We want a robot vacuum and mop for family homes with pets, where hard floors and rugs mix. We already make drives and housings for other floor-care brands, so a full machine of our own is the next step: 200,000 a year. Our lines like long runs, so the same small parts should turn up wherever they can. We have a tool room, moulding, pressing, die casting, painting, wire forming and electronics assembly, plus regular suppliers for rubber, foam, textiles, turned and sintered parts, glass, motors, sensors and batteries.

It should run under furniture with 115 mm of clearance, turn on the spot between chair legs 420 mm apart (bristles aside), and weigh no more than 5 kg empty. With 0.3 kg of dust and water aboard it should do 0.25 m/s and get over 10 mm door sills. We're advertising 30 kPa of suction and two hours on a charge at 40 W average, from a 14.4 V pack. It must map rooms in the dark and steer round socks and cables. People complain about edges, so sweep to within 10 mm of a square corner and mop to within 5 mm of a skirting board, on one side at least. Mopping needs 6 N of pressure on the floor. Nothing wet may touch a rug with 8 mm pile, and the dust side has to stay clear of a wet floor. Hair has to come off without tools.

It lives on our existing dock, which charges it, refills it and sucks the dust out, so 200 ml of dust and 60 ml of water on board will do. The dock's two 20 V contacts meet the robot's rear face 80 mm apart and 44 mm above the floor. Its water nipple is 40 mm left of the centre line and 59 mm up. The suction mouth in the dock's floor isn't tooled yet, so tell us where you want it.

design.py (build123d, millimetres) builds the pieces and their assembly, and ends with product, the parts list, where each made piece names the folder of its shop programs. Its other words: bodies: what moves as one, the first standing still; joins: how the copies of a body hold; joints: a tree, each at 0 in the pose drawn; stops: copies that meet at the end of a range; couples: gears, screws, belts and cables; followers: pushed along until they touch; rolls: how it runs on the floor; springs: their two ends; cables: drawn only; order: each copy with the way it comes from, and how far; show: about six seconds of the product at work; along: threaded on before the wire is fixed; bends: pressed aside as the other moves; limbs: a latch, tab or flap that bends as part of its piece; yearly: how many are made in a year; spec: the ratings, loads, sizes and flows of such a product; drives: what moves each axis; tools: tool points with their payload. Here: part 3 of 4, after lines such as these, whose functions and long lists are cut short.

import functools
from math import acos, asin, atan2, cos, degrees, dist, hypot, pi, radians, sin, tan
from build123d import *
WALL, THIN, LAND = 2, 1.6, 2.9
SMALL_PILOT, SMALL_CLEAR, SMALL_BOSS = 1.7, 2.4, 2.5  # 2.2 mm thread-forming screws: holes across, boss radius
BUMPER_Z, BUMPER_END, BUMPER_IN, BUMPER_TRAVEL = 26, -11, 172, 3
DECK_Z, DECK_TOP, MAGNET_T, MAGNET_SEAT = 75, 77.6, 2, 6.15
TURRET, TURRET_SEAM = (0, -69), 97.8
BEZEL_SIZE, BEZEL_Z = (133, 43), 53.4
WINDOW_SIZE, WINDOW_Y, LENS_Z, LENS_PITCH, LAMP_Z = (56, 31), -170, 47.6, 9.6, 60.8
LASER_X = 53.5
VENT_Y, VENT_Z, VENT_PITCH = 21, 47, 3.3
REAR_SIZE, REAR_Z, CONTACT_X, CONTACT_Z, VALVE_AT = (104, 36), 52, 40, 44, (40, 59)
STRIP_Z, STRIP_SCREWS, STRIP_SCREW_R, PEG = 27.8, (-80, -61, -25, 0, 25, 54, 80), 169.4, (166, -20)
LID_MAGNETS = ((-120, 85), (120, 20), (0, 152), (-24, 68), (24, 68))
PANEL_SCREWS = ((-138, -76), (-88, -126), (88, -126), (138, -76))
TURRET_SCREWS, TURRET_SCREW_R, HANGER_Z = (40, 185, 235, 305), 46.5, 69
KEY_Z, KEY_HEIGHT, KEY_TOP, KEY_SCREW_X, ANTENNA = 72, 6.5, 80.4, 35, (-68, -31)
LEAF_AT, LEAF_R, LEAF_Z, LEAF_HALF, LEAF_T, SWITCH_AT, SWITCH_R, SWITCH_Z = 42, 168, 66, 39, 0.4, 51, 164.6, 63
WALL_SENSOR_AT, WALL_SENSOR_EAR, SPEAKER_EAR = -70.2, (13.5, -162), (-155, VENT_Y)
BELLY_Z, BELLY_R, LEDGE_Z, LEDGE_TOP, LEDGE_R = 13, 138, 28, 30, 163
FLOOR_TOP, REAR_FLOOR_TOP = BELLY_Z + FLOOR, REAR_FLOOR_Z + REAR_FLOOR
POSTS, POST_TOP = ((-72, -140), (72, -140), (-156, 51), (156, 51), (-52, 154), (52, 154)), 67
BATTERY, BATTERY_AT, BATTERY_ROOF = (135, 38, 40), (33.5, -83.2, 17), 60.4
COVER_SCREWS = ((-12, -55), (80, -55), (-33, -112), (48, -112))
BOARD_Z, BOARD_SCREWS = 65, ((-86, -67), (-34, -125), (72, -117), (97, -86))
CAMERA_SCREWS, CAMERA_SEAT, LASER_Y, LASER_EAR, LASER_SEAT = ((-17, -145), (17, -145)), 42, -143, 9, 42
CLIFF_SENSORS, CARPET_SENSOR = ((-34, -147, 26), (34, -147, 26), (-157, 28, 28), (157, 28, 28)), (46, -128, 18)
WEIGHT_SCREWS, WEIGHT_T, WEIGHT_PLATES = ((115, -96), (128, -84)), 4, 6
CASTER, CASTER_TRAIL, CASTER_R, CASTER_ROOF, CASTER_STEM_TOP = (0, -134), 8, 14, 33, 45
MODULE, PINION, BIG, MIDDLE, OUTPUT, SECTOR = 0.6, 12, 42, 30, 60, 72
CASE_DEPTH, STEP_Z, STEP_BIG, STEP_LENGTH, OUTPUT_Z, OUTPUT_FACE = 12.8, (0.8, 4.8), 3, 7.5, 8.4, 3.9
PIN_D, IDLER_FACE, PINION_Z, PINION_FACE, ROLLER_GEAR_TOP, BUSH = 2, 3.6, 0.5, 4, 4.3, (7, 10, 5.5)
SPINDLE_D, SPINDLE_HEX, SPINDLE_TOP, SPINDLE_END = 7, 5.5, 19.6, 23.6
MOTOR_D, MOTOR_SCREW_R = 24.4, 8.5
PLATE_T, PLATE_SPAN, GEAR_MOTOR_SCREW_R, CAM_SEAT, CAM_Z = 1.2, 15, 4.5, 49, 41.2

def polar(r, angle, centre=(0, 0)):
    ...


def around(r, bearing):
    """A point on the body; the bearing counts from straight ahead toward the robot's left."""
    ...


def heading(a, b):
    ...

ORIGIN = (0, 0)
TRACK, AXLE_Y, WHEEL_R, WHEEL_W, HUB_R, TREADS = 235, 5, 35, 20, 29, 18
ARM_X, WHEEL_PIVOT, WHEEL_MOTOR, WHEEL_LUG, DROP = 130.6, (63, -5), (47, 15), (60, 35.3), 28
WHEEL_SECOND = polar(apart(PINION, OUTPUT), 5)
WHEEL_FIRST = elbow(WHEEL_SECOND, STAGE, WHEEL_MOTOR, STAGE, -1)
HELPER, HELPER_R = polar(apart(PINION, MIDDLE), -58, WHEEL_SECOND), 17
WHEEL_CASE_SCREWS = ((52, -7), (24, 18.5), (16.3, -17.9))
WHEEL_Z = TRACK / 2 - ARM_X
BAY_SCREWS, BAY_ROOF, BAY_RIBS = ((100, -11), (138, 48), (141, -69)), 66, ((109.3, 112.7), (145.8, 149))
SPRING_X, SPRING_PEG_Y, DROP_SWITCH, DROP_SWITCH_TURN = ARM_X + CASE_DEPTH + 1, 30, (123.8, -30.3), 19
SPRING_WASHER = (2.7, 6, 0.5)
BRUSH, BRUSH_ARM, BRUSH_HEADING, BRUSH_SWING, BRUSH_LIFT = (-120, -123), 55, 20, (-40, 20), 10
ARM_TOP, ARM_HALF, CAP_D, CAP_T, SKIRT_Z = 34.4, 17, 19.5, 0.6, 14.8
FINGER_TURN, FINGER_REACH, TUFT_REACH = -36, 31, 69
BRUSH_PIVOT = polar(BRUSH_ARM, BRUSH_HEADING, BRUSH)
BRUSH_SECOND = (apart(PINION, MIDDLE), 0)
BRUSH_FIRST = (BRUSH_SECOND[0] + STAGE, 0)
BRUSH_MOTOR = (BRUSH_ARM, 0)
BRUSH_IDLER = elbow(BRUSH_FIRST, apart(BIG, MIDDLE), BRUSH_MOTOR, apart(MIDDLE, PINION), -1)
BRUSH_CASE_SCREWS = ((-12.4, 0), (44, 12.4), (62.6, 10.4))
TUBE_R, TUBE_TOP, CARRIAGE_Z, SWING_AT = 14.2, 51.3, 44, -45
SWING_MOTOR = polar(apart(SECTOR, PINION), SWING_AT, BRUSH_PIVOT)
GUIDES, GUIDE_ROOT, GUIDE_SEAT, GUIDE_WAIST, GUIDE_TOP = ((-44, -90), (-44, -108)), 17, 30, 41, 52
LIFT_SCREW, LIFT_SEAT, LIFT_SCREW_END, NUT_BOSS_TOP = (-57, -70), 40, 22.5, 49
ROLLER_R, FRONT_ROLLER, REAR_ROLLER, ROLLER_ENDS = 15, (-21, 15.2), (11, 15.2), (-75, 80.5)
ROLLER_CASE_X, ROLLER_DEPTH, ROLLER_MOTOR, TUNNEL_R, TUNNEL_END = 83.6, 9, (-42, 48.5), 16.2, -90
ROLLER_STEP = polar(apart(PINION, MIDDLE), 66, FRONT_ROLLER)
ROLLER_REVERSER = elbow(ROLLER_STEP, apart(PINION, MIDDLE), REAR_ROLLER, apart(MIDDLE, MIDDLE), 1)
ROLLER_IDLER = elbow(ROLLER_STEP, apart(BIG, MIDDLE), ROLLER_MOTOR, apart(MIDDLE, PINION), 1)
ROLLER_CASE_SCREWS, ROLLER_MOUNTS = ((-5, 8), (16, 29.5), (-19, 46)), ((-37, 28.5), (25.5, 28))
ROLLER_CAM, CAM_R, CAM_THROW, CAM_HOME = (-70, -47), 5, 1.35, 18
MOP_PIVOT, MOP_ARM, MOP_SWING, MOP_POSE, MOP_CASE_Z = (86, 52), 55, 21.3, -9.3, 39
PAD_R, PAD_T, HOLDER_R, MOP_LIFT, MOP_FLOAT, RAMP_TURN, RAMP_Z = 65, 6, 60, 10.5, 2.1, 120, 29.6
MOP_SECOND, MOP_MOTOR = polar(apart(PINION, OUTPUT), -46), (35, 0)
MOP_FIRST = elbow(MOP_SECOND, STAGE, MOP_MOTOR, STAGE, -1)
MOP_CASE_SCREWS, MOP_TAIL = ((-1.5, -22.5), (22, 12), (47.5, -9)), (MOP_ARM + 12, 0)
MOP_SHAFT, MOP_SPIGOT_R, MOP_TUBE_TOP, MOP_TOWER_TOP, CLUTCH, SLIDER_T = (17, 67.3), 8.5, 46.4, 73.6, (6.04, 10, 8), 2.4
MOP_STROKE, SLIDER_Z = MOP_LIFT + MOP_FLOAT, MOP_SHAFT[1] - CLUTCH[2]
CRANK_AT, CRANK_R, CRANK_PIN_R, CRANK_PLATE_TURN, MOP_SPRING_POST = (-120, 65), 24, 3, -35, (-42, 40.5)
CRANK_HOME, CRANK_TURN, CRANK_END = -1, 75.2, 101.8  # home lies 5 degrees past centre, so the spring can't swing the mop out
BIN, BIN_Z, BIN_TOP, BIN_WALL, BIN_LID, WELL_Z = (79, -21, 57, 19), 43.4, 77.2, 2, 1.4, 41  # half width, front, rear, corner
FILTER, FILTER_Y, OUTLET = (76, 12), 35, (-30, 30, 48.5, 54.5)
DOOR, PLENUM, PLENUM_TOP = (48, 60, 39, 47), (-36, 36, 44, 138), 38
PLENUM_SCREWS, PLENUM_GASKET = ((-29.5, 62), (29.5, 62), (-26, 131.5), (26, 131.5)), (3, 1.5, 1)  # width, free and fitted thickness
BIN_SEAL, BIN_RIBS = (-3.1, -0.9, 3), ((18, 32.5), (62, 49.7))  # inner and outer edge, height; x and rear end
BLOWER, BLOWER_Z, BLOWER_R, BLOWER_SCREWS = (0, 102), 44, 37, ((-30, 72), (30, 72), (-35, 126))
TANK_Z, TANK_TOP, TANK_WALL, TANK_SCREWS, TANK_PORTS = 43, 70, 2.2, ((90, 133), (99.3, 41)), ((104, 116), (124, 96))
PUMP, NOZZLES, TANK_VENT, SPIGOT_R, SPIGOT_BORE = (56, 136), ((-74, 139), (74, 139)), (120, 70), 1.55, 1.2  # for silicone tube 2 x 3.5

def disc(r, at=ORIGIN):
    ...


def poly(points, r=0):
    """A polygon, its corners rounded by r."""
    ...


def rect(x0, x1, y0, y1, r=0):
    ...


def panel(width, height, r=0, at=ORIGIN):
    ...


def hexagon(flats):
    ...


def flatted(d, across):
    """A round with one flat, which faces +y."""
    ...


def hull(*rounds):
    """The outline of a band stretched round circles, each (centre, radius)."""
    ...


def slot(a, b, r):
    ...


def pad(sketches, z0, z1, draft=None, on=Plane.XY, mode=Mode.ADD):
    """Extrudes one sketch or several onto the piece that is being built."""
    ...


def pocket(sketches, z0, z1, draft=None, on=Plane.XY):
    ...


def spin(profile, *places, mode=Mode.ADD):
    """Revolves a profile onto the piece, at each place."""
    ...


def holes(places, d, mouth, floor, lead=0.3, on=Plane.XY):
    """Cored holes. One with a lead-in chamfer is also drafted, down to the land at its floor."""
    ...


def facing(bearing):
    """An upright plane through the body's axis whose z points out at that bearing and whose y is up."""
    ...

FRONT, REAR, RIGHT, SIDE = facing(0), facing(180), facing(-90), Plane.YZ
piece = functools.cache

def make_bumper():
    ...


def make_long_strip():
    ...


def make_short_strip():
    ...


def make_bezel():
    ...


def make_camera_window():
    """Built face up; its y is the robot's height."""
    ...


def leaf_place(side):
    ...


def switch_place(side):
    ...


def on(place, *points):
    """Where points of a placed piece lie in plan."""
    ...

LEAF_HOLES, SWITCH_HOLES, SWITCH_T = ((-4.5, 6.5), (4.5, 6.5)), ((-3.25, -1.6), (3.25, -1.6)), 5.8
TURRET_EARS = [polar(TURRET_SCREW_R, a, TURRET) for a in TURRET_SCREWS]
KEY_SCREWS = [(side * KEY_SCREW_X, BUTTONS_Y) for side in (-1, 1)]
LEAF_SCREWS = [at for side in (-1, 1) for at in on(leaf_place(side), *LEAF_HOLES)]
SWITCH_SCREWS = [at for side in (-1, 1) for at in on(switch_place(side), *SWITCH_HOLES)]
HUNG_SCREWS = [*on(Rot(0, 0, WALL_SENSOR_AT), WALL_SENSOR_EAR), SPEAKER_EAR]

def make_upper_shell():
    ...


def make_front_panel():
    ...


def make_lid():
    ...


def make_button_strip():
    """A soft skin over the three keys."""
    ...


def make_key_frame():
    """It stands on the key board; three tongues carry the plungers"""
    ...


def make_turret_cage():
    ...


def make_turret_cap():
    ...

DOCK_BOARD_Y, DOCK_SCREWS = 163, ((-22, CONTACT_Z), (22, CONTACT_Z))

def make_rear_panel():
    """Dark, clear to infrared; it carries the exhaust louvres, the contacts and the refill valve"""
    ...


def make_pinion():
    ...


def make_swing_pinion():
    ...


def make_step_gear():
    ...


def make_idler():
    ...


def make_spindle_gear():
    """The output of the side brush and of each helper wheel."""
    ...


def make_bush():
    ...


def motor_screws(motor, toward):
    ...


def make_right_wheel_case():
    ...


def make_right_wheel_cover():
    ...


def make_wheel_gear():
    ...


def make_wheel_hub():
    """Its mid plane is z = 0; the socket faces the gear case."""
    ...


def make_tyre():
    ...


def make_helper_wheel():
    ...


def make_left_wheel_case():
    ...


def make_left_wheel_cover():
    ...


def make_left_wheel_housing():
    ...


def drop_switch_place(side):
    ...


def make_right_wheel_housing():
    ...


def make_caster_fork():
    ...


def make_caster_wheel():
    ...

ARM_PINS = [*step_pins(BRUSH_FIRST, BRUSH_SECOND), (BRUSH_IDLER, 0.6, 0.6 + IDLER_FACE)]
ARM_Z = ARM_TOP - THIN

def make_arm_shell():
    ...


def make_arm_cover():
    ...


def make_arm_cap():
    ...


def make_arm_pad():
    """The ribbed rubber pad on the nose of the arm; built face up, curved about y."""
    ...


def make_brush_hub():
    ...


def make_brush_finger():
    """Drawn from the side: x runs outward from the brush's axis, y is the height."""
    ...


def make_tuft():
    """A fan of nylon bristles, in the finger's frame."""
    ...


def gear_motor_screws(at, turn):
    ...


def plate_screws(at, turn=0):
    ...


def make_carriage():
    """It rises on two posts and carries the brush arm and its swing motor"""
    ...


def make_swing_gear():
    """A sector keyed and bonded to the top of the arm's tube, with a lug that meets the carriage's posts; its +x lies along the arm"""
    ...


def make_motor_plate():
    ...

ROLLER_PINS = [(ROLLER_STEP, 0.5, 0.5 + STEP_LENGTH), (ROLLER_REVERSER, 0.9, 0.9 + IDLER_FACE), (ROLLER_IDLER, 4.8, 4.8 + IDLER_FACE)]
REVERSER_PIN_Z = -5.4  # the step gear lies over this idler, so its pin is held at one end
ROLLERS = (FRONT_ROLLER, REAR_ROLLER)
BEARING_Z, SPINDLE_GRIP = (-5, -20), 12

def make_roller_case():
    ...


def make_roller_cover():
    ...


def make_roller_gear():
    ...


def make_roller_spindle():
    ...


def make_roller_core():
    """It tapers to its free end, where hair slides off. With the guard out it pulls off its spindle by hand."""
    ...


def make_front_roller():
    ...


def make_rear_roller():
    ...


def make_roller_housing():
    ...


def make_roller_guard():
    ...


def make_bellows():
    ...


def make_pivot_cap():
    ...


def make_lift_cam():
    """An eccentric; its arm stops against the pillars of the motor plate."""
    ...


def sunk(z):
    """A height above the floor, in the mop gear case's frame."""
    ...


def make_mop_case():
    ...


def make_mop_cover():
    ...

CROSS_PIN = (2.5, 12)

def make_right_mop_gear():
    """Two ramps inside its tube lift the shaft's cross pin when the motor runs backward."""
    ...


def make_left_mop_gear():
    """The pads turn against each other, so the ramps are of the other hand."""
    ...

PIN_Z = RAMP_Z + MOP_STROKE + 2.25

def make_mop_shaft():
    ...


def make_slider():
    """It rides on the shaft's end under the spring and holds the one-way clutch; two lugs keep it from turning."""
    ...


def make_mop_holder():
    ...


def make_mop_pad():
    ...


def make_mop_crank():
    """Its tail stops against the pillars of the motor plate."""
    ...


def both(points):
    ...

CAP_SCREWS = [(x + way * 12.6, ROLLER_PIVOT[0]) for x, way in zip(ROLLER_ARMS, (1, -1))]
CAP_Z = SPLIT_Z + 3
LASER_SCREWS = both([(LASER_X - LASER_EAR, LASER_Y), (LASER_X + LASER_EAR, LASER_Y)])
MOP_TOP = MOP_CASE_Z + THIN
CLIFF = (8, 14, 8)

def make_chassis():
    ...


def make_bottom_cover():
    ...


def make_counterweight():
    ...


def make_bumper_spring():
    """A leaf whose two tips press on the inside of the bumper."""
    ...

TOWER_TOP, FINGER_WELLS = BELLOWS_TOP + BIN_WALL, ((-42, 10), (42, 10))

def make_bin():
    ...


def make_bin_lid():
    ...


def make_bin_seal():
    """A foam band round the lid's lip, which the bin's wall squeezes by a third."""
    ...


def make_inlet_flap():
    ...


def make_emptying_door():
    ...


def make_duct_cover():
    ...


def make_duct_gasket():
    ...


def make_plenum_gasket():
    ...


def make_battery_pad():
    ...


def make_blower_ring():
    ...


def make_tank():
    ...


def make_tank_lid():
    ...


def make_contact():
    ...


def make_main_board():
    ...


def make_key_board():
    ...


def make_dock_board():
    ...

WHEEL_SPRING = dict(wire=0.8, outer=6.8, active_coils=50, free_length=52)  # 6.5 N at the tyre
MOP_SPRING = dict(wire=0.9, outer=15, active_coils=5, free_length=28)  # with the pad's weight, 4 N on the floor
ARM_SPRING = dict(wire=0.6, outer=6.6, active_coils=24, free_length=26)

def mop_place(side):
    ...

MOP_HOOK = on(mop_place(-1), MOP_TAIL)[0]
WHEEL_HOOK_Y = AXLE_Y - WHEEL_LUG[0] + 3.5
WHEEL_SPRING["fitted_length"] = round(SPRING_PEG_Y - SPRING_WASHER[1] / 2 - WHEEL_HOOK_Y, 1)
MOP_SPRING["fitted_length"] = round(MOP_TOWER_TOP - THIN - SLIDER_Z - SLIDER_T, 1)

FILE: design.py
ARM_SPRING["fitted_length"] = round(dist(MOP_HOOK, MOP_SPRING_POST) - 2 * SMALL_BOSS - 0.12, 2)


def coil(wire, outer, fitted_length, **_):
    with BuildPart() as spring:
        spin([(outer / 2 - wire, 0), (outer / 2, 0), (outer / 2, fitted_length), (outer / 2 - wire, fitted_length)])
    return spring.part


@piece
def make_wheel_spring():
    return coil(**WHEEL_SPRING)


@piece
def make_mop_spring():
    return coil(**MOP_SPRING)


@piece
def make_arm_spring():
    return coil(**ARM_SPRING)


# ================================================================ bought parts
def revolved(profile):
    with BuildPart() as part:
        spin(profile)
    return part.part


@piece
def screw(d, length):
    """Pan-head screw, thread-forming at 2.2 and 2.9 mm, with a cross recess, or a hexagon socket at 1.6 mm."""
    head, high = {2.2: (2.1, 1.83), 2.9: (2.75, 2.41), 2.5: (2.5, 2.1), 1.6: (1.5, 1.6)}[d]
    point, tip = (0.8 * d, 0.1 * d) if d in (2.2, 2.9) else (0.12 * d, 0.38 * d)
    with BuildPart() as part:
        spin([(0, -length), (tip, -length), (d / 2, point - length), (d / 2, 0), (head, 0), (head, 0.55 * high), (0.66 * head, high), (0, high)])
        pocket([hexagon(1.5)] if d == 1.6 else [panel(head, 0.3 * head), panel(0.3 * head, head)], high, 0.5 * high)
    return part.part


@piece
def dowel(d, length):
    return revolved([(0, 0), (0.4 * d, 0), (d / 2, d / 10), (d / 2, length - d / 10), (0.4 * d, length), (0, length)])


@piece
def ring(bore, outside, width):
    return revolved([(bore / 2, 0), (outside / 2, 0), (outside / 2, width), (bore / 2, width)])


@piece
def make_magnet():
    return revolved([(0, 0), (2.85, 0), (3, 0.2), (3, 1.8), (2.85, 2), (0, 2)])


@piece
def make_nut():
    with BuildPart() as nut:
        pad(hexagon(7), 0, 3.2, 0)
        holes([ORIGIN], 4, 0, 3.2, 0)
    return nut.part


@piece
def motor(d, length, encoder=0):
    """A brushed motor's can: its face is z = 0, with two M2.5 holes on y."""
    with BuildPart() as can:
        spin([(0, 1.4), (3.2, 1.4), (3.2, 0), (d / 2 - 0.6, 0), (d / 2, -0.6), (d / 2, -length), (4, -length), (4, -length - 0.6), (0, -length - 0.6)])
        if encoder:
            spin([(0, -length - 0.6), (11, -length - 0.6), (11, -length - 1.6), (6, -length - 1.6), (6, -length - encoder), (0, -length - encoder)])
        holes([ORIGIN], 2.04, 1.4, 2 - length, 0)
        holes([(0, -MOTOR_SCREW_R), (0, MOTOR_SCREW_R)], 2.5, 0, -4, 0)
    return can.part

@piece
def motor_shaft(inside, reach):
    with BuildPart() as shaft:
        pad(disc(1), 2.1 - inside, 1.6, 0)
        pad(flatted(2, 1.6), 1.6, reach, 0)
    return shaft.part


@piece
def make_gear_motor():
    """N20 size: its face is z = 0, with two M1.6 holes on x."""
    with BuildPart() as case:
        pad(panel(12, 10, 0.5), -9, 0, 0)
        pad((disc(6) & panel(12, 10)).faces()[0], -24, -9, 0)
        pad(disc(2), 0, 0.7)
        holes([ORIGIN], 3.04, 0.7, -8, 0)
        holes(gear_motor_screws(ORIGIN, 0), 1.6, 0, -3, 0)
    return case.part


@piece
def make_gear_motor_shaft():
    with BuildPart() as shaft:
        pad(disc(1.5), -7.9, 2, 0)
        pad(flatted(3, 2.5), 2, 9.6, 0)
    return shaft.part


@piece
def make_lift_screw():
    return revolved([(0, -7.9), (1.5, -7.9), (1.5, 1.6), (2, 1.6), (2, LIFT_SCREW_END), (0, LIFT_SCREW_END)])


@piece
def make_switch():
    with BuildPart() as body:
        pad(panel(12.8, 6.5, 0.4), 0, SWITCH_T, 0)
        holes(SWITCH_HOLES, 2.3, 0, SWITCH_T, 0)
    return body.part


LEVER_TIP = (4, 7.35)


@piece
def make_switch_lever():
    x, y = LEVER_TIP
    with BuildPart() as lever:
        pad(poly([(-6, 3.25), (-5, 3.25), (-5, 3.9), (x, y - 0.3), (x + 1.9, y - 1.4), (x + 2.05, y - 1.15), (x, y), (-6, 3.85)]), 1.4, 4.4)
    return lever.part


LIDAR_BASE, LIDAR_MOTOR = (61, 79), polar(46, 145)


@piece
def make_lidar():
    low, top = LIDAR_BASE
    ears = [polar(TURRET_SCREW_R, a) for a in TURRET_SCREWS]
    with BuildPart() as base:
        spin([(0, low), (33, low), (35, low + 2), (35, top - 3), (32, top), (10.1, top), (10.1, top - 6), (0, top - 6)])
        pad([slot(polar(30, a), at, 3) for at, a in zip(ears, TURRET_SCREWS)], HANGER_Z - 4, HANGER_Z - 2)
        pad(hull((ORIGIN, 26), (LIDAR_MOTOR, 12.5)), low + 1, HANGER_Z - 2.4, 0)
        pad(disc(12.2, LIDAR_MOTOR), low - 8, low + 1, 0)
        holes(ears, SMALL_CLEAR, HANGER_Z - 4, HANGER_Z - 2, 0)
    return base.part


@piece
def make_lidar_rotor():
    top = LIDAR_BASE[1]
    with BuildPart() as rotor:
        spin([(0, top - 5.9), (10, top - 5.9), (10, top + 0.4), (30.8, top + 0.4), (30.8, 83), (29.6, 83.4), (29.6, 84.6), (30.4, 85), (30.4, 94.4), (29.4, 95.6), (0, 95.6)])
        for bearing, d in ((-25, 9), (20, 11)):
            holes([(0, 86.4)], d, 31, 26.5, 1, facing(bearing))
    return rotor.part


@piece
def make_camera():
    """Colour camera and two infrared eyes; its face is z = 0, its y the robot's height."""
    depth = -WINDOW_Y - 2
    with BuildPart() as unit:
        pad(panel(WINDOW_SIZE[0] - 1, WINDOW_SIZE[1] - 1, 5.5, (0, BEZEL_Z)), -18, 0, 0)
        for k in (-1, 0):
            spin([(0, 0), (4, 0), (4, 1.3), (3.3, 1.3), (3.1, 0.7), (2.2, 1.1), (1, 1.1), (0.8, 0.6), (0, 0.9)], (k * LENS_PITCH, LENS_Z))
        spin([(0, 0), (4, 0), (4, 1.3), (3.5, 1.3), (0.8, 0.3), (0, 0.5)], (LENS_PITCH, LENS_Z))
        pad([rect(x - 3.5, x + 3.5, CAMERA_SEAT, CAMERA_SEAT + WALL) for x, _ in CAMERA_SCREWS], -depth - CAMERA_SCREWS[0][1] - 3.5, -18, 0)
        holes([(x, depth + y) for x, y in CAMERA_SCREWS], SMALL_CLEAR, CAMERA_SEAT, CAMERA_SEAT + WALL, 0, Plane((0, 0, 0), (1, 0, 0), (0, 1, 0)))
    return unit.part


@piece
def make_lamp():
    with BuildPart() as lamp:
        pad(panel(8.2, 7.2, 1, (0, LAMP_Z)), 0, 1.9)
    return lamp.part


@piece
def make_line_laser():
    with BuildPart() as laser:
        pad(panel(12, 12, 1), 0, 21, 0)
        pad(slot((-LASER_EAR, 0), (LASER_EAR, 0), 3), 0, WALL)
        pad(disc(3, (0, BEZEL_Z - LASER_SEAT)), 6, 7, on=FRONT)
        holes([(-LASER_EAR, 0), (LASER_EAR, 0)], SMALL_CLEAR, 0, WALL, 0)
    return laser.part


@piece
def make_wall_sensor():
    with BuildPart() as sensor:
        pad(panel(15, 29, 3, (0, 54.5)), 163, 169.4, 0, FRONT)
        pocket(panel(11.5, 24, 3, (0, 53.5)), 169.4, 166.4, 25, FRONT)
        pad(slot((4, -165), WALL_SENSOR_EAR, 2.6), HANGER_Z - 2, HANGER_Z)
        holes([WALL_SENSOR_EAR], SMALL_CLEAR, HANGER_Z - 2, HANGER_Z, 0)
    return sensor.part


@piece
def make_speaker():
    with BuildPart() as speaker:
        pad(rect(-168, -159, VENT_Y - 11, VENT_Y + 11, 2), 44, HANGER_Z, 0)
        pocket(slot((-VENT_Y - 3, 53.5), (-VENT_Y + 3, 53.5), 7), 168, 166.5, 30, RIGHT)
        pad(slot((-162, VENT_Y), SPEAKER_EAR, 3), HANGER_Z - 2, HANGER_Z)
        holes([SPEAKER_EAR], SMALL_CLEAR, HANGER_Z - 2, HANGER_Z, 0)
    return speaker.part


@piece
def block(x, y, z, r=0):
    with BuildPart() as part:
        pad(panel(x, y, r), 0, z, 0)
    return part.part


@piece
def make_carpet_sensor():
    return revolved([(0, 0), (5.8, 0), (5.8, 3), (7, 3), (7, 11), (0, 11)])


@piece
def make_pump():
    with BuildPart() as pump:
        spin([(0, 0), (8.5, 0), (8.5, 32), (0, 32)])
        pad([disc(SPIGOT_R, polar(5, a)) for a in (0, 120, 240)], 32, 37, 0)
    return pump.part


@piece
def make_valve():
    return revolved([(0.9, -10), (SPIGOT_R, -10), (SPIGOT_R, -5), (3, -5), (3, 0), (4.6, 0), (4.6, 1.6), (2.6, 1.6), (0.9, -1)])


@piece
def make_membrane():
    return revolved([(0, 0), (4, 0), (4, 0.3), (0, 0.3)])


@piece
def make_filter():
    wide, deep = FILTER
    high = BIN_TOP - BIN_Z - BIN_WALL
    with BuildPart() as element:
        pad(panel(wide - 0.5, deep - 0.3), 0, high, 0)
        for side in (-1, 1):
            pocket([poly([(x - 1.4, side * deep / 2), (x, side * 1.5), (x + 1.4, side * deep / 2)]) for x in range(-33, 34, 3)], 2, high - 2, 0)
    return element.part


@piece
def make_blower():
    ears = [(x - BLOWER[0], y - BLOWER[1]) for x, y in BLOWER_SCREWS]
    with BuildPart() as scroll:
        pad([hull((ORIGIN, BLOWER_R - 3), ((3, 1), BLOWER_R - 3.5)), rect(-8, 34, 0, 55, 2)], 0, 23, 0)
        pad([slot(at, (at[0] * 0.7, at[1] * 0.7), 3.2) for at in ears], 2, 4)
        pad(disc(22), 23, 26)
        pad(panel(26, 26, 3), 26, 27.5)
        spin([(0, 0), (14, 0), (14, 2), (29, 2), (29, 21), (2.02, 21), (2.02, 25), (0, 25)], mode=Mode.SUBTRACT)
        pocket(rect(-6, 32, 12, 56), 2, 21, 0)
        holes(ears, SMALL_CLEAR, 2, 4, 0)
    return scroll.part


@piece
def make_impeller():
    with BuildPart() as impeller:
        spin([(0, 8), (4, 9), (9, 14), (27, 15), (27, 16.5), (12, 16.5), (12, 20.5), (2, 20.5), (2, 24.9), (0, 24.9)])
        pad([Rot(0, 0, 40 * k) * poly([(11, 0), (24, 11), (23.3, 11.8), (10.6, 1)]) for k in range(9)], 4, 15.5, 0)
    return impeller.part


# ================================================================ where the copies stand
SIDES = (-1, 1)
UPSIDE_DOWN, TURNED_OVER = Rot(180, 0, 0), Rot(0, 180, 0)


def meshed(turn, a, teeth_a, b, teeth_b):
    """The angle at which gear b meshes with gear a."""
    line = heading(a, b)
    return line + 180 - (0.5 - (line - turn) * teeth_a / 360) * 360 / teeth_b


class Gearbox:
    """Places things in a gear case; hand is -1 in a mirrored one. train: (centre, teeth toward the output, teeth toward the motor), from the output on."""

    def __init__(self, frame, hand, train, screws, screw_z, turn=0):
        self.frame, self.hand, self.screws, self.screw_z = frame, hand, screws, screw_z
        self.centres, self.turns = [stage[0] for stage in train], [turn]
        for (a, _, driven), (b, driver, _) in zip(train, train[1:]):
            self.turns.append(meshed(self.turns[-1], a, driven, b, driver))

    def at(self, centre=ORIGIN, z=0, turn=0, over=False):
        place = self.frame * Pos(centre[0], centre[1], self.hand * z) * Rot(0, 0, turn)
        return place * UPSIDE_DOWN if (self.hand < 0) != over else place

    def gear(self, k, z, over=False):
        return self.at(self.centres[k], z, self.turns[k], over)

    def motor(self):
        return self.at(self.centres[-1], -THIN, heading(self.centres[-1], self.centres[-2]))

    def point(self, centre=ORIGIN, z=0):
        return [round(v, 3) for v in self.at(centre, z).position]

    def way(self, sign=1):
        return [round(sign * (a - b)) for a, b in zip(self.point(ORIGIN, 1), self.point())]


def two_steps(output, second, first):
    return [(ORIGIN, 0, output), (second, PINION, BIG), (first, PINION, BIG)]


WHEELS = [Gearbox(Plane((side * ARM_X, AXLE_Y, WHEEL_R), (0, -1, 0), (-1, 0, 0)).location, -side, [*two_steps(OUTPUT, WHEEL_SECOND, WHEEL_FIRST), (WHEEL_MOTOR, PINION, 0)], WHEEL_CASE_SCREWS, CASE_DEPTH + WALL) for side in SIDES]
MOPS = [Gearbox(mop_place(side), 1, [*two_steps(OUTPUT, MOP_SECOND, MOP_FIRST), (MOP_MOTOR, PINION, 0)], MOP_CASE_SCREWS, -THIN) for side in SIDES]
ARM = Gearbox(Pos(*BRUSH, ARM_Z) * Rot(0, 0, BRUSH_HEADING) * UPSIDE_DOWN, 1, [*two_steps(MIDDLE, BRUSH_SECOND, BRUSH_FIRST), (BRUSH_IDLER, MIDDLE, MIDDLE), (BRUSH_MOTOR, PINION, 0)], BRUSH_CASE_SCREWS, CASE_DEPTH + THIN, -FINGER_TURN)
SWEEPER = Gearbox(SIDE.offset(ROLLER_CASE_X).location, 1, [(FRONT_ROLLER, 0, MIDDLE), (ROLLER_STEP, PINION, BIG), (ROLLER_IDLER, MIDDLE, MIDDLE), (ROLLER_MOTOR, PINION, 0)], ROLLER_CASE_SCREWS, ROLLER_DEPTH + THIN)
STEPPED, GEARBOXES = [*WHEELS, *MOPS, ARM], [*WHEELS, *MOPS, ARM, SWEEPER]
HELPER_TURN = meshed(WHEELS[0].turns[1], WHEEL_SECOND, PINION, HELPER, MIDDLE)
REVERSER_TURN = meshed(SWEEPER.turns[1], ROLLER_STEP, PINION, ROLLER_REVERSER, MIDDLE)
ROLLER_TURNS = (0, meshed(REVERSER_TURN, ROLLER_REVERSER, MIDDLE, REAR_ROLLER, MIDDLE))
SWING_TURN = meshed(BRUSH_HEADING, BRUSH_PIVOT, SECTOR, SWING_MOTOR, PINION)
SPINDLES = [*[(box, HELPER, HELPER_TURN) for box in WHEELS], (ARM, ORIGIN, -FINGER_TURN)]
PIVOT_WASHERS = [(CASTER, CASTER_STEM_TOP + 0.3), ((-MOP_PIVOT[0], MOP_PIVOT[1]), MOP_TOP + 0.2), (MOP_PIVOT, MOP_TOP)]
HUB_PLACE = Pos(*BRUSH) * Rot(0, 0, BRUSH_HEADING + FINGER_TURN)
FINGERS = [HUB_PLACE * Rot(0, 0, 120 * k) * Rot(90, 0, 0) for k in range(3)]
MOP_SHAFTS = [Pos(*box.point()[:2]) * Rot(0, 0, side * (swing + RAMP_TURN) - 90) for box, side, swing in zip(MOPS, SIDES, (MOP_POSE, MOP_SWING))]
SLIDERS = [box.at(ORIGIN, sunk(SLIDER_Z), over=True) for box in MOPS]
SPRING_PEGS = [*[(at, 72) for at in both([(SPRING_X, SPRING_PEG_Y)])], (MOP_HOOK, 34), (MOP_SPRING_POST, 34)]
CAMERA = Pos(0, WINDOW_Y + 2, 0) * FRONT.location
TURRET_PLACE = Pos(*TURRET)
PLATES = [(LIFT_SCREW, LIFT_SEAT, 0), (ROLLER_CAM, CAM_SEAT, 0), (CRANK_AT, CAM_SEAT, CRANK_PLATE_TURN)]
SWITCHES = [*[drop_switch_place(side) for side in SIDES], *[switch_place(side) for side in SIDES]]
SHORT, MEDIUM, LONG = (2.2, 6.5), (2.2, 9.5), (2.9, 9.5)


def down(places, z):
    return [Pos(at[0], at[1], z) for at in places]


def up(places, z):
    return [Pos(at[0], at[1], z) * UPSIDE_DOWN for at in places]


def between(a, b):
    """A place at a whose z points to b."""
    return Plane(a, z_dir=Vector(b) - Vector(a)).location


WHEEL_SPRINGS = [((side * SPRING_X, WHEEL_HOOK_Y, WHEEL_R + WHEEL_LUG[1]), (side * SPRING_X, WHEEL_HOOK_Y + WHEEL_SPRING["fitted_length"], WHEEL_R + WHEEL_LUG[1])) for side in SIDES]
ARM_SPRING_ENDS = [(*polar(SMALL_BOSS + 0.06, heading(a, b), a), 30.4) for a, b in ((MOP_HOOK, MOP_SPRING_POST), (MOP_SPRING_POST, MOP_HOOK))]

if __name__ == "__main__":
    assembly = Compound(children=[
        Location() * make_chassis(),  # Chassis-1
        Location() * make_bottom_cover(),  # Bottom cover-1
        Location() * make_upper_shell(),  # Upper shell-1
        Location() * make_front_panel(),  # Front panel-1
        Location() * make_lid(),  # Lid-1
        Location() * make_button_strip(),  # Button strip-1
        Location() * make_key_frame(),  # Key frame-1
        TURRET_PLACE * Rot(0, 0, 45) * make_turret_cage(),  # Turret cage-1
        TURRET_PLACE * make_turret_cap(),  # Turret cap-1
        Location() * make_bumper(),  # Bumper-1
        Location() * make_long_strip(),  # Long strip-1
        Location() * make_short_strip(),  # Short strip-1
        Location() * make_bezel(),  # Bezel-1
        CAMERA * make_camera_window(),  # Camera window-1
        Location() * make_rear_panel(),  # Rear panel-1
        *[leaf_place(side) * make_bumper_spring() for side in SIDES],  # Bumper spring
        *[Pos(0, 0, LEDGE_TOP + 2 + k * WEIGHT_T) * make_counterweight() for k in range(WEIGHT_PLATES)],  # Counterweight
        *[place * make_magnet() for place in down(LID_MAGNETS, DECK_TOP - MAGNET_T) + down(LID_MAGNETS, DECK_TOP) + [p * Pos(0, 0, MOP_SHAFT[0] - MAGNET_T) for p in MOP_SHAFTS]],  # Magnet
        # gears and their pins
        *[box.gear(-1, 4.7 if box is SWEEPER else PINION_Z) * make_pinion() for box in GEARBOXES],  # Pinion
        *[place * make_step_gear() for place in [*[box.gear(k, z) for box in STEPPED for k, z in zip((2, 1), STEP_Z)], SWEEPER.gear(1, ROLLER_PINS[0][2], True)]],  # Step gear
        *[place * make_idler() for place in (ARM.gear(3, ARM_PINS[2][1]), SWEEPER.at(ROLLER_REVERSER, ROLLER_PINS[1][1], REVERSER_TURN), SWEEPER.gear(2, ROLLER_PINS[2][1]))],  # Idler
        *[box.at(at, 0, turn) * make_spindle_gear() for box, at, turn in SPINDLES],  # Spindle gear
        *[box.at(at, CASE_DEPTH) * make_bush() for box, at, _ in SPINDLES],  # Bush
        *[box.at(at, -0.6) * dowel(PIN_D, 14) for box in STEPPED for at in box.centres[-2:0:-1]],  # Gear pin
        *[SWEEPER.at(at, REVERSER_PIN_Z if at == ROLLER_REVERSER else -0.6) * dowel(PIN_D, 10) for at, _, _ in ROLLER_PINS],  # Roller gear pin
        *[box.at(at) * screw(2.5, 4) for box in GEARBOXES for at in motor_screws(box.centres[-1], box.centres[-2])],  # Motor screw
        *[box.at(at, box.screw_z, 0, box in MOPS) * screw(*SHORT) for box in GEARBOXES for at in box.screws],  # Case screw
        *[box.at(at, SPINDLE_END + THIN) * screw(*SHORT) for box, at, _ in SPINDLES],  # Spindle screw
        # wheel modules
        WHEELS[0].frame * make_right_wheel_case(),  # Right wheel case-1
        WHEELS[0].frame * make_right_wheel_cover(),  # Right wheel cover-1
        Location() * make_right_wheel_housing(),  # Right wheel housing-1
        WHEELS[1].frame * make_left_wheel_case(),  # Left wheel case-1
        WHEELS[1].frame * make_left_wheel_cover(),  # Left wheel cover-1
        Location() * make_left_wheel_housing(),  # Left wheel housing-1
        *[box.motor() * motor(MOTOR_D, 27, 3) for box in WHEELS],  # Wheel motor
        *[box.gear(-1, -THIN) * motor_shaft(27, 6.2) for box in WHEELS],  # Wheel motor shaft
        *[box.at() * make_wheel_gear() for box in WHEELS],  # Wheel gear
        *[box.at(ORIGIN, -5.5) * ring(10, 12.9, 5) for box in WHEELS],  # Wheel bearing inner
        *[box.at(ORIGIN, -5.5) * ring(12.9, 19, 5) for box in WHEELS],  # Wheel bearing outer
        *[box.at(ORIGIN, WHEEL_Z) * make_wheel_hub() for box in WHEELS],  # Wheel hub
        *[box.at(ORIGIN, WHEEL_Z) * make_tyre() for box in WHEELS],  # Tyre
        *[box.at(ORIGIN, -12.5 - WALL, 0, True) * screw(*LONG) for box in WHEELS],  # Wheel screw
        *[box.at(HELPER, 0, HELPER_TURN) * make_helper_wheel() for box in WHEELS],  # Helper wheel
        *[box.at(WHEEL_PIVOT, -22.1) * dowel(4, 40) for box in WHEELS],  # Pivot pin
        *[between(*ends) * make_wheel_spring() for ends in WHEEL_SPRINGS],  # Wheel spring
        *[place * screw(*LONG) for place in down(both(BAY_SCREWS), LEDGE_TOP + WALL)],  # Housing screw
        *[place * make_switch() for place in SWITCHES],  # Switch
        *[place * make_switch_lever() for place in SWITCHES],  # Switch lever
        *[place * screw(2.2, 13) for place in down([at for p in SWITCHES[:2] for at in on(p, *SWITCH_HOLES)], BAY_ROOF + SWITCH_T) + up(SWITCH_SCREWS, SWITCH_Z)],  # Switch screw
        *[Pos(*at, z) * ring(*SPRING_WASHER) for at, z in SPRING_PEGS],  # Hook washer
        *[Pos(*at, z + SPRING_WASHER[2]) * screw(*SHORT) for at, z in SPRING_PEGS],  # Spring screw
        # caster
        Pos(*CASTER) * make_caster_fork(),  # Caster fork-1
        Pos(0, CASTER[1] + CASTER_TRAIL, CASTER_R) * Rot(0, 90, 0) * make_caster_wheel(),  # Caster wheel-1
        Pos(-15, CASTER[1] + CASTER_TRAIL, CASTER_R) * Rot(0, 90, 0) * dowel(3, 30),  # Caster axle-1
        *[Pos(at[0], at[1], z) * ring(3.2, 9, 0.8) for at, z in PIVOT_WASHERS],  # Washer
        *[Pos(at[0], at[1], z + 0.8) * screw(*LONG) for at, z in PIVOT_WASHERS],  # Pivot screw
        # side brush
        ARM.frame * make_arm_shell(),  # Arm shell-1
        ARM.frame * make_arm_cover(),  # Arm cover-1
        Pos(*BRUSH, ARM_TOP - 0.4) * make_arm_cap(),  # Arm cap-1
        Pos(*BRUSH, 18) * facing(-17).location * make_arm_pad(),  # Arm pad-1
        ARM.motor() * motor(MOTOR_D, 18),  # Brush motor-1
        ARM.gear(-1, -THIN) * motor_shaft(18, 6.2),  # Brush motor shaft-1
        HUB_PLACE * make_brush_hub(),  # Brush hub-1
        *[place * make_brush_finger() for place in FINGERS],  # Brush finger
        *[place * make_tuft() for place in FINGERS],  # Tuft
        Location() * make_carriage(),  # Carriage-1
        Pos(*BRUSH_PIVOT) * Rot(0, 0, BRUSH_HEADING) * make_swing_gear(),  # Swing gear-1
        Pos(*SWING_MOTOR, TUBE_TOP - 3.5) * Rot(0, 0, SWING_TURN) * make_swing_pinion(),  # Swing pinion-1
        *[place * dowel(4, 45) for place in down(GUIDES, GUIDE_ROOT)],  # Guide post
        Pos(*LIFT_SCREW, CARRIAGE_Z) * make_nut(),  # Lift nut-1
        Pos(*LIFT_SCREW, LIFT_SEAT) * make_gear_motor(),  # Lift motor-1
        Pos(*LIFT_SCREW, LIFT_SEAT) * make_lift_screw(),  # Lift screw-1
        Pos(*LIFT_SCREW, NUT_BOSS_TOP + BRUSH_LIFT) * make_nut(),  # Stop nut-1
        # small gear motors: brush swing, roller lift, mop arm
        Pos(*SWING_MOTOR, CARRIAGE_Z) * Rot(0, 0, SWING_AT + 90) * make_gear_motor(),  # Swing motor-1
        Pos(*SWING_MOTOR, CARRIAGE_Z) * Rot(0, 0, SWING_TURN) * make_gear_motor_shaft(),  # Swing motor shaft-1
        *[Pos(*at, z + PLATE_T) * Rot(0, 0, turn) * UPSIDE_DOWN * make_gear_motor() for at, z, turn in PLATES[1:]],  # Gear motor
        *[Pos(*at, CAM_SEAT + PLATE_T) * Rot(0, 0, turn) * TURNED_OVER * make_gear_motor_shaft() for at, turn in ((ROLLER_CAM, CAM_HOME), (CRANK_AT, CRANK_TURN))],  # Gear motor shaft
        *[Pos(*at, z) * Rot(0, 0, turn) * make_motor_plate() for at, z, turn in PLATES],  # Motor plate
        *[place * screw(1.6, 4) for place in down(gear_motor_screws(SWING_MOTOR, SWING_AT + 90), CARRIAGE_Z + WALL) + down(gear_motor_screws(LIFT_SCREW, 0), LIFT_SEAT + PLATE_T) + [p for at, z, turn in PLATES[1:] for p in up(gear_motor_screws(at, turn), z)]],  # Gear motor screw
        *[place * screw(*SHORT) for at, z, turn in PLATES for place in down(plate_screws(at, turn), z + PLATE_T)],  # Plate screw
        Pos(*ROLLER_CAM, CAM_Z) * Rot(0, 0, CAM_HOME) * make_lift_cam(),  # Lift cam-1
        Pos(*CRANK_AT, CAM_Z) * Rot(0, 0, CRANK_TURN) * make_mop_crank(),  # Mop crank-1
        # rollers
        Location() * make_roller_housing(),  # Roller housing-1
        Location() * make_roller_guard(),  # Roller guard-1
        Location() * make_bellows(),  # Bellows-1
        SWEEPER.frame * make_roller_case(),  # Roller case-1
        SWEEPER.frame * make_roller_cover(),  # Roller cover-1
        SWEEPER.motor() * motor(27.7, 38),  # Roller motor-1
        SWEEPER.gear(-1, -THIN) * motor_shaft(38, 10.3),  # Roller motor shaft-1
        *[SWEEPER.at(at, 0, turn) * make_roller_gear() for at, turn in zip(ROLLERS, ROLLER_TURNS)],  # Roller gear
        *[SWEEPER.at(at, 0, turn) * make_roller_spindle() for at, turn in zip(ROLLERS, ROLLER_TURNS)],  # Roller spindle
        *[SWEEPER.at(at, 0, turn) * make_roller_core() for at, turn in zip(ROLLERS, ROLLER_TURNS)],  # Roller core
        SWEEPER.at(FRONT_ROLLER) * make_front_roller(),  # Front roller-1
        SWEEPER.at(REAR_ROLLER) * make_rear_roller(),  # Rear roller-1
        *[SWEEPER.at(at, z) * ring(6, 8.2, 5) for at in ROLLERS for z in BEARING_Z],  # Roller bearing inner
        *[SWEEPER.at(at, z) * ring(8.2, 13, 5) for at in ROLLERS for z in BEARING_Z],  # Roller bearing outer
        *[SWEEPER.at(at) * screw(*SHORT) for at in ROLLER_MOUNTS],  # Roller case screw
        *[Pos(*at, CAP_Z) * Rot(0, 0, turn) * make_pivot_cap() for at, turn in zip(CAP_SCREWS, (0, 180))],  # Pivot cap
        *[place * screw(*SHORT) for place in down(CAP_SCREWS, CAP_Z + WALL)],  # Cap screw
        # mops
        *[box.frame * make_mop_case() for box in MOPS],  # Mop case
        *[box.frame * make_mop_cover() for box in MOPS],  # Mop cover
        MOPS[0].frame * make_right_mop_gear(),  # Right mop gear-1
        MOPS[1].frame * make_left_mop_gear(),  # Left mop gear-1
        *[box.motor() * motor(MOTOR_D, 27) for box in MOPS],  # Mop motor
        *[box.gear(-1, -THIN) * motor_shaft(27, 6.2) for box in MOPS],  # Mop motor shaft
        *[box.at(ORIGIN, -6.6) * ring(15, 17.9, 5) for box in MOPS],  # Mop bearing inner
        *[box.at(ORIGIN, -6.6) * ring(17.9, 24, 5) for box in MOPS],  # Mop bearing outer
        *[place * ring(*CLUTCH) for place in SLIDERS],  # One-way clutch
        *[place * make_mop_shaft() for place in MOP_SHAFTS],  # Mop shaft
        *[place * Pos(-CROSS_PIN[1] / 2, 0, PIN_Z) * Rot(0, 90, 0) * dowel(*CROSS_PIN) for place in MOP_SHAFTS],  # Cross pin
        *[place * make_slider() for place in SLIDERS],  # Slider
        *[place * Pos(0, 0, SLIDER_T) * make_mop_spring() for place in SLIDERS],  # Mop spring
        *[place * make_mop_holder() for place in MOP_SHAFTS],  # Mop holder
        *[place * Pos(0, 0, MOP_LIFT) * make_mop_pad() for place in MOP_SHAFTS],  # Mop pad
        between(*ARM_SPRING_ENDS) * make_arm_spring(),  # Arm spring-1
        # air and water
        Location() * make_bin(),  # Bin-1
        Location() * make_bin_lid(),  # Bin lid-1
        Pos(0, 0, BIN_TOP - BIN_SEAL[2]) * make_bin_seal(),  # Bin seal-1
        Pos(0, 0, TOWER_TOP) * make_inlet_flap(),  # Inlet flap-1
        Pos(0, 0, BIN_Z - 1) * make_emptying_door(),  # Emptying door-1
        Pos(0, FILTER_Y + FILTER[1] / 2, BIN_Z + BIN_WALL) * make_filter(),  # Filter-1
        Location() * make_duct_cover(),  # Duct cover-1
        Pos(0, 0, PLENUM_TOP - PLENUM_GASKET[1]) * make_plenum_gasket(),  # Plenum gasket-1
        Pos(0, 0, BIN_Z - 1.4) * make_duct_gasket(),  # Duct gasket-1
        Pos(*BLOWER, PLENUM_TOP + WALL) * make_blower_ring(),  # Blower ring-1
        Pos(*BLOWER, BLOWER_Z) * make_blower(),  # Blower-1
        Pos(*BLOWER, BLOWER_Z) * make_impeller(),  # Impeller-1
        *[place * screw(*SHORT) for place in down(PLENUM_SCREWS, PLENUM_TOP + WALL)],  # Duct screw
        *[place * screw(*SHORT) for place in down(BLOWER_SCREWS, BLOWER_Z + 4)],  # Blower screw
        Location() * make_tank(),  # Tank-1
        Location() * make_tank_lid(),  # Tank lid-1

        Pos(*TANK_VENT, TANK_TOP + THIN) * make_membrane(),  # Vent membrane-1
        *[place * screw(*SHORT) for place in down(TANK_SCREWS, TANK_TOP + THIN)],  # Tank screw
        Pos(*PUMP, REAR_FLOOR_TOP) * make_pump(),  # Pump-1
        REAR.location * Pos(-VALVE_AT[0], VALVE_AT[1], 167.5) * make_valve(),  # Refill valve-1
        # electrics
        Pos(*BATTERY_AT) * block(*BATTERY, 6),  # Battery-1
        Pos(*BATTERY_AT[:2], BATTERY_AT[2] + BATTERY[2]) * make_battery_pad(),  # Battery pad-1
        Pos(0, 0, BOARD_Z) * make_main_board(),  # Main board-1
        Pos(0, 0, KEY_Z) * make_key_board(),  # Key board-1
        REAR.offset(DOCK_BOARD_Y).location * make_dock_board(),  # Dock board-1
        *[REAR.location * Pos(side * CONTACT_X, CONTACT_Z, 167.5) * make_contact() for side in SIDES],  # Charging contact
        TURRET_PLACE * make_lidar(),  # Lidar-1
        TURRET_PLACE * make_lidar_rotor(),  # Lidar rotor-1
        CAMERA * make_camera(),  # Camera-1
        CAMERA * make_lamp(),  # Lamp-1
        *[Pos(side * LASER_X, LASER_Y, LASER_SEAT) * make_line_laser() for side in SIDES],  # Line laser
        Rot(0, 0, WALL_SENSOR_AT) * make_wall_sensor(),  # Wall sensor-1
        Location() * make_speaker(),  # Speaker-1
        Pos(*ANTENNA, DECK_Z - 0.4) * block(30, 8, 0.4, 1),  # Antenna-1
        *[Pos(x, y, z + 2) * block(*CLIFF) for x, y, z in CLIFF_SENSORS],  # Cliff sensor
        Pos(*CARPET_SENSOR) * make_carpet_sensor(),  # Carpet sensor-1
        # screws of the body
        *[place * screw(*SHORT) for place in down(BOARD_SCREWS, BOARD_Z + 1.6)],  # Board screw
        *[place * screw(*SHORT) for place in up(KEY_SCREWS, KEY_Z)],  # Key screw
        *[REAR.location * place * screw(*SHORT) for place in up(DOCK_SCREWS, DOCK_BOARD_Y)],  # Dock screw
        *[place * screw(*SHORT) for place in down(CAMERA_SCREWS, CAMERA_SEAT + WALL) + down(LASER_SCREWS, LASER_SEAT + WALL)],  # Sensor screw
        *[place * screw(*SHORT) for place in up(HUNG_SCREWS, HANGER_Z - 2) + up(LEAF_SCREWS, LEAF_Z - LEAF_T)],  # Hanger screw
        *[place * screw(*MEDIUM) for place in up(TURRET_EARS, HANGER_Z - 4)],  # Turret screw
        *[place * screw(*SHORT) for place in up(PANEL_SCREWS, 72)],  # Panel screw
        *[place * screw(*SHORT) for place in up([around(STRIP_SCREW_R, a) for a in STRIP_SCREWS], BUMPER_Z)],  # Strip screw
        *[place * screw(2.9, 32) for place in down(WEIGHT_SCREWS, LEDGE_TOP + 2 + WEIGHT_PLATES * WEIGHT_T)],  # Weight screw
        *[place * screw(*LONG) for place in up(POSTS, POST_TOP - WALL)],  # Shell screw
        *[place * screw(*LONG) for place in up(COVER_SCREWS, BELLY_Z - WALL)],  # Cover screw
    ])


# ================================================================ the product
def copies(name, *numbers):
    return [f"{name}-{n}" for n in numbers]


def every(name, count):
    return copies(name, *range(1, count + 1))


MATT, GLOSS, GREY = "#2b2b2c plastic", "#0e0e10 plastic", "dark grey plastic"
POM, NYLON = "acetal (POM)", "PA6-GF30"
MADE = {
    ("ABS", MATT): ("Chassis", "Bottom cover", "Upper shell", "Front panel", "Lid", "Right wheel housing", "Left wheel housing", "Wheel hub", "Roller housing", "Roller core", "Duct cover"),
    ("ABS", GREY): ("Roller guard", "Mop holder"),
    ("ABS", "clear"): ("Bin", "Bin lid", "Tank", "Tank lid"),
    ("PC-ABS", MATT): ("Bumper", "Long strip", "Short strip", "Bezel", "Turret cage", "Turret cap", "Arm shell", "Arm cover", "Swing gear"),
    ("TPU", "#242425 plastic"): ("Button strip",),
    ("PC", "clear"): ("Key frame",),
    ("PC", GLOSS): ("Camera window", "Rear panel"),
    (POM, "white plastic"): ("Pinion", "Swing pinion", "Idler", "Spindle gear", "Right mop gear", "Left mop gear", "Roller gear", "Lift cam", "Mop crank", "Slider", "Pivot cap"),
    (NYLON, "white plastic"): ("Step gear", "Wheel gear"),
    (POM, MATT): ("Carriage", "Brush hub", "Caster wheel"),
    (NYLON, MATT): ("Right wheel case", "Right wheel cover", "Left wheel case", "Left wheel cover", "Helper wheel", "Caster fork", "Roller case", "Roller cover", "Mop case", "Mop cover"),
    ("TPU", "black rubber"): ("Tyre", "Rear roller"),
    ("TPU", "#55565a plastic"): ("Brush finger",),
    ("TPU", "orange plastic"): ("Front roller",),
    ("rubber EPDM", "black rubber"): ("Bellows", "Arm pad", "Inlet flap", "Emptying door"),
    ("foam", "black foam"): ("Duct gasket", "Plenum gasket", "Bin seal", "Blower ring", "Battery pad"),
    ("fabric", "light grey fabric"): ("Mop pad",),
    ("aluminium 5052-H32", "aluminium"): ("Arm cap",),
    ("galvanised steel DX51D", "zinc steel"): ("Motor plate",),
    ("mild steel S235", "zinc steel"): ("Counterweight",),
    ("stainless spring steel 301", "stainless steel"): ("Bumper spring",),
    ("spring steel", "steel"): ("Wheel spring", "Mop spring", "Arm spring"),
    ("stainless steel 304", "stainless steel"): ("Roller spindle",),
    ("bearing steel 100Cr6", "nickel"): ("Mop shaft",),
    ("brass C260", "nickel"): ("Charging contact",),
    ("sintered bronze", "bronze"): ("Bush",),
    ("FR4", "green"): ("Main board", "Key board", "Dock board"),
}
PIECES = {name: {"folder": name.lower().replace(" ", "_"), "material": material, "finish": finish} for (material, finish), names in MADE.items() for name in names}
PIECES["Bumper spring"]["flexible"] = True

STANDARD = {  # the machine screws and the stop nut are thread-locked
    "TAPPING 2.2x6.5": [f"{name} screw" for name in ("Case", "Spindle", "Spring", "Plate", "Roller case", "Cap", "Duct", "Blower", "Tank", "Board", "Key", "Dock", "Sensor", "Hanger", "Panel", "Strip")],
    "TAPPING 2.2x9.5": ["Turret screw"], "TAPPING 2.2x13": ["Switch screw"],
    "TAPPING 2.9x9.5": [f"{name} screw" for name in ("Wheel", "Housing", "Pivot", "Shell", "Cover")],
    "TAPPING 2.9x32": ["Weight screw"],
    "ISO7045 M2.5x4": ["Motor screw"], "ISO4762 M1.6x4": ["Gear motor screw"], "ISO4032 M4": ["Lift nut", "Stop nut"], "ISO7089 M2.5": ["Hook washer"], "MAGNET 6x2": ["Magnet"],
    "ISO2338 2x14": ["Gear pin"], "ISO2338 2x10": ["Roller gear pin"], "ISO2338 2.5x12": ["Cross pin"],
    "BEARING 6800": ["Wheel bearing inner", "Wheel bearing outer"], "BEARING 686": ["Roller bearing inner", "Roller bearing outer"], "BEARING 6802": ["Mop bearing inner", "Mop bearing outer"],
}
PIECES |= {name: {"bought": size} for size, names in STANDARD.items() for name in names}


def unit(name, sold_as, grams, finish, material="steel", **more):
    PIECES[name] = {"bought": sold_as, "grams": grams, "finish": finish, "material": material, **more}


def tapped(d, pitch, places, depth):
    return [{"male": False, "d": d, "pitch": pitch, "from": [*at, 0], "to": [*at, -depth]} for at in places]


for name, sold_as, grams in (("Wheel motor", "brushed DC motor 24 x 27, 14.4 V 4 W, 9 mN m at 4900 rpm, with Hall encoder", 59), ("Mop motor", "brushed DC motor 24 x 27, 14.4 V 5 W, 4.5 mN m at 11000 rpm", 55),
                             ("Brush motor", "brushed DC motor 24 x 18, 14.4 V 1.5 W, 1.5 mN m at 9200 rpm", 35), ("Roller motor", "brushed DC motor 28 x 38, 14.4 V 15 W, 12.5 mN m at 11400 rpm", 85)):
    unit(name, sold_as, grams, "zinc steel", threads=tapped(2.5, 0.45, ((0, -MOTOR_SCREW_R), (0, MOTOR_SCREW_R)), 4))
    unit(name + " shaft", sold_as, round(grams / 75, 1), "steel")
for case, shaft, sold_as in (("Gear motor", "Gear motor shaft", "N20 gear motor 12 V 1 W, 380:1"), ("Swing motor", "Swing motor shaft", "N20 gear motor 12 V 1 W, 50:1"),
                             ("Lift motor", "Lift screw", "N20 gear motor 12 V 1 W, 30:1, with M4 lead screw")):
    unit(case, sold_as, 9.5, "brass", threads=tapped(1.6, 0.35, gear_motor_screws(ORIGIN, 0), 3))
    unit(shaft, sold_as, 1, "steel")
PIECES["Lift screw"]["threads"] = [{"male": True, "d": 4, "pitch": 0.7, "from": [0, 0, 1.6], "to": [0, 0, LIFT_SCREW_END]}]
unit("Battery", "lithium-ion pack 4S2P 14.4 V 6400 mAh, with protection board, fuse, thermistor and socket", 420, "blue plastic", "PVC")
unit("Blower", "brushless blower motor 14.4 V 70 W, 30 kPa, with impeller, scroll and driver", 165, "white plastic", NYLON)
unit("Impeller", PIECES["Blower"]["bought"], 35, GREY, NYLON)
unit("Lidar", "360 degree lidar scanner 5 V 1.5 W, with belt motor", 95, MATT, "PC")
unit("Lidar rotor", PIECES["Lidar"]["bought"], 45, GLOSS, "PC")
unit("Switch", "micro switch with lever, 30 V 0.1 A", 1, "black plastic", "PBT-GF30")
unit("Switch lever", PIECES["Switch"]["bought"], 0.1, "steel", "stainless spring steel 301", flexible=True)
unit("Camera", "colour and infrared camera module 5 V 1 W", 28, GREY, "PC")
unit("Lamp", "white LED module 5 V 0.5 W with diffuser", 0.3, "#f4f2e0 plastic", "PC")
unit("Line laser", "infrared line laser module 5 V 0.2 W", 6, GLOSS, "PC")
unit("Wall sensor", "wall distance sensor module 5 V 0.2 W", 6, MATT, "PC")
unit("Cliff sensor", "infrared cliff sensor module 5 V 0.1 W", 2, GLOSS, "PC")
unit("Carpet sensor", "ultrasonic carpet sensor 5 V 0.1 W", 4, "aluminium", "aluminium")
unit("Speaker", "boxed loudspeaker 8 ohm 2 W", 12, "black plastic", "ABS")
unit("Antenna", "self-adhesive 2.4 GHz foil antenna with coaxial lead", 0.3, "black plastic", "PET")
unit("Pump", "peristaltic water pump 12 V 1.5 W, two outlets", 32, "white plastic", "PP")
unit("Refill valve", "water check valve with a barbed shank, for 2 mm tube", 1, GREY, "PP")
unit("Filter", "pleated filter E11 in a foam-edged frame, 76 x 32 x 12", 9, "white paper", "card")
unit("Vent membrane", "self-adhesive vent membrane 8 mm on a PET carrier", 0.1, "white plastic", "PET")
unit("One-way clutch", "one-way roller clutch 6 x 10 x 8, knurled outside", 2.5, "steel")
unit("Pivot pin", "knurled steel pin 4 x 40", 3.9, "steel")
unit("Guide post", "knurled steel pin 4 x 45", 4.4, "steel")
unit("Caster axle", "knurled steel pin 3 x 30", 1.6, "steel")
unit("Washer", "large washer DIN 9021, 3.2 x 9 x 0.8", 0.3, "zinc steel")
unit("Tuft", "nylon bristle tuft", 0.4, "#909094 plastic", "PA6", flexible=True)

BODIES, JOINTS, COUPLES, JOINS, DRIVES = {"chassis": []}, [], [], [], []
X, Y, Z, UNDER = [1, 0, 0], [0, 1, 0], [0, 0, 1], [0, 0, -1]


def joint(name, kind, carrier, members, at, axis, **more):
    BODIES[name] = members
    JOINTS.append({"name": name, "type": kind, "on": carrier, "moves": name, "at": list(at), "axis": axis, **more})


def couple(follower, driver, ratio, pair):
    COUPLES.append({"follows": follower, "drive": driver, "ratio": ratio, "between": pair})


def join(how, host, members):
    JOINS.extend([member, host, how] for member in members)


def drive(name, by, rated, peak, speed, **more):
    DRIVES.append({"joint": name, "by": by, "rated": rated, "peak": peak, "speed": speed, **more})


def put(members, way, travel=45, **more):
    return {"put": [members] if isinstance(members, str) else members, "from": way, "travel": travel, **more}


def group(name, *steps):
    return {"group": name, "steps": list(steps)}


def first(member):
    return {"put": [member]}


def fixings(k):
    """The gear pins, motor screws and case screws of the k-th gearbox."""
    pins = every("Roller gear pin", 3) if k == 6 else copies("Gear pin", *range(2 * k - 1, 2 * k + 1 + (k == 5)))
    return pins, copies("Motor screw", 2 * k - 1, 2 * k), copies("Case screw", 3 * k - 2, 3 * k - 1, 3 * k)


def gear_train(name, k, carrier, case, output, gears, motor_name, n):
    """Hinges and meshes from the output back to the motor. gears: (copy, its teeth that drive, the teeth that these drive). Gives the steps that fit motor and pins."""
    box, can, shaft = GEARBOXES[k - 1], f"{motor_name}-{n}", f"{motor_name} shaft-{n}"
    before = (name, output)
    for stage, (copy, driving, driven) in enumerate([*gears, (f"Pinion-{k}", PINION, MIDDLE if k > 4 else BIG)], 1):
        last = stage > len(gears)
        this = f"{name} motor" if last else f"{name} gear {stage}"
        joint(this, "hinge", carrier, [copy, shaft] if last else [copy], box.point(box.centres[stage]), box.way())
        couple(this, before[0], -driven / driving, [copy, before[1]])
        before = (this, copy)
    pins, screws, _ = fixings(k)
    join("press", case, pins)  # the cover holds their other ends; only the reverser's stands free, in a deep seat
    join("press", shaft, [f"Pinion-{k}"])
    return [put([can, shaft], box.way(-1)), put(screws, box.way()), put(f"Pinion-{k}", box.way()), put(pins, box.way())]


def step_gears(k, output):
    return [(f"Step gear-{2 * k}", PINION, output), (f"Step gear-{2 * k - 1}", PINION, BIG)]


GROUPS, STOPS, SPRINGS, FOLLOWERS = [], [], [], []

# wheels: 61:1 in a sprung swing arm
for k, (hand, box, ends) in enumerate(zip(("Right", "Left"), WHEELS, WHEEL_SPRINGS), 1):
    name, arm = f"{hand.lower()} wheel", f"{hand.lower()} suspension"
    case, cover, housing = (f"{hand} wheel {part}-1" for part in ("case", "cover", "housing"))
    gear, inner, outer, hub, tyre, nail, helper, spindle, bush, pin = (f"{part}-{k}" for part in ("Wheel gear", "Wheel bearing inner", "Wheel bearing outer", "Wheel hub", "Tyre", "Wheel screw", "Helper wheel", "Spindle gear", "Bush", "Pivot pin"))
    joint(arm, "hinge", "chassis", [case, cover, f"Wheel motor-{k}", outer, bush, pin, *sum(fixings(k), [])], box.point(WHEEL_PIVOT), [-1, 0, 0], range=[0, DROP], lifted=True)
    joint(name, "hinge", arm, [gear, inner, hub, tyre, nail], box.point(), box.way())
    steps = gear_train(name, k, arm, case, gear, step_gears(k, OUTPUT), "Wheel motor", k)
    joint(f"{hand.lower()} helper wheel", "hinge", arm, [spindle, helper, f"Spindle screw-{k}"], box.point(HELPER), box.way())
    couple(f"{hand.lower()} helper wheel", f"{name} gear 1", -PINION / MIDDLE, [spindle, f"Step gear-{2 * k}"])
    drive(name, [f"Wheel motor-{k}", f"Wheel motor shaft-{k}"], 0.4, 0.9, 480)
    join("press", case, [outer, pin])
    join("press", cover, [bush])  # shut in between the seat's floor and the gear's shoulder
    join("press", gear, [inner])
    join("overmould", hub, [tyre])
    STOPS += [{"joint": arm, "at": at, "between": [case, housing]} for at in (0, DROP)]
    SPRINGS.append({"copy": f"Wheel spring-{k}", "from": [arm, ends[0]], "to": ["chassis", ends[1]]})
    out, inward = box.way(), box.way(-1)
    GROUPS += [group(f"{name} cover", first(cover), put(bush, inward)), group(f"{name} and tyre", first(hub), {"put": [tyre], "in_place": "poured"}),
               group(f"{name} arm", first(case), put([inner, outer], out), *steps, put(f"Step gear-{2 * k - 1}", out), put(f"Step gear-{2 * k}", out), put(gear, out), put(spindle, out), put(f"@{name} cover", out),
                     put(fixings(k)[2], out), put(pin, out, 60), put(f"@{name} and tyre", inward), put(nail, inward), put(helper, out), put(f"Spindle screw-{k}", out))]

joint("mop arm", "hinge", "chassis", [], (-MOP_PIVOT[0], MOP_PIVOT[1], MOP_CASE_Z), Z, range=[MOP_POSE - MOP_SWING, MOP_POSE + MOP_SWING])
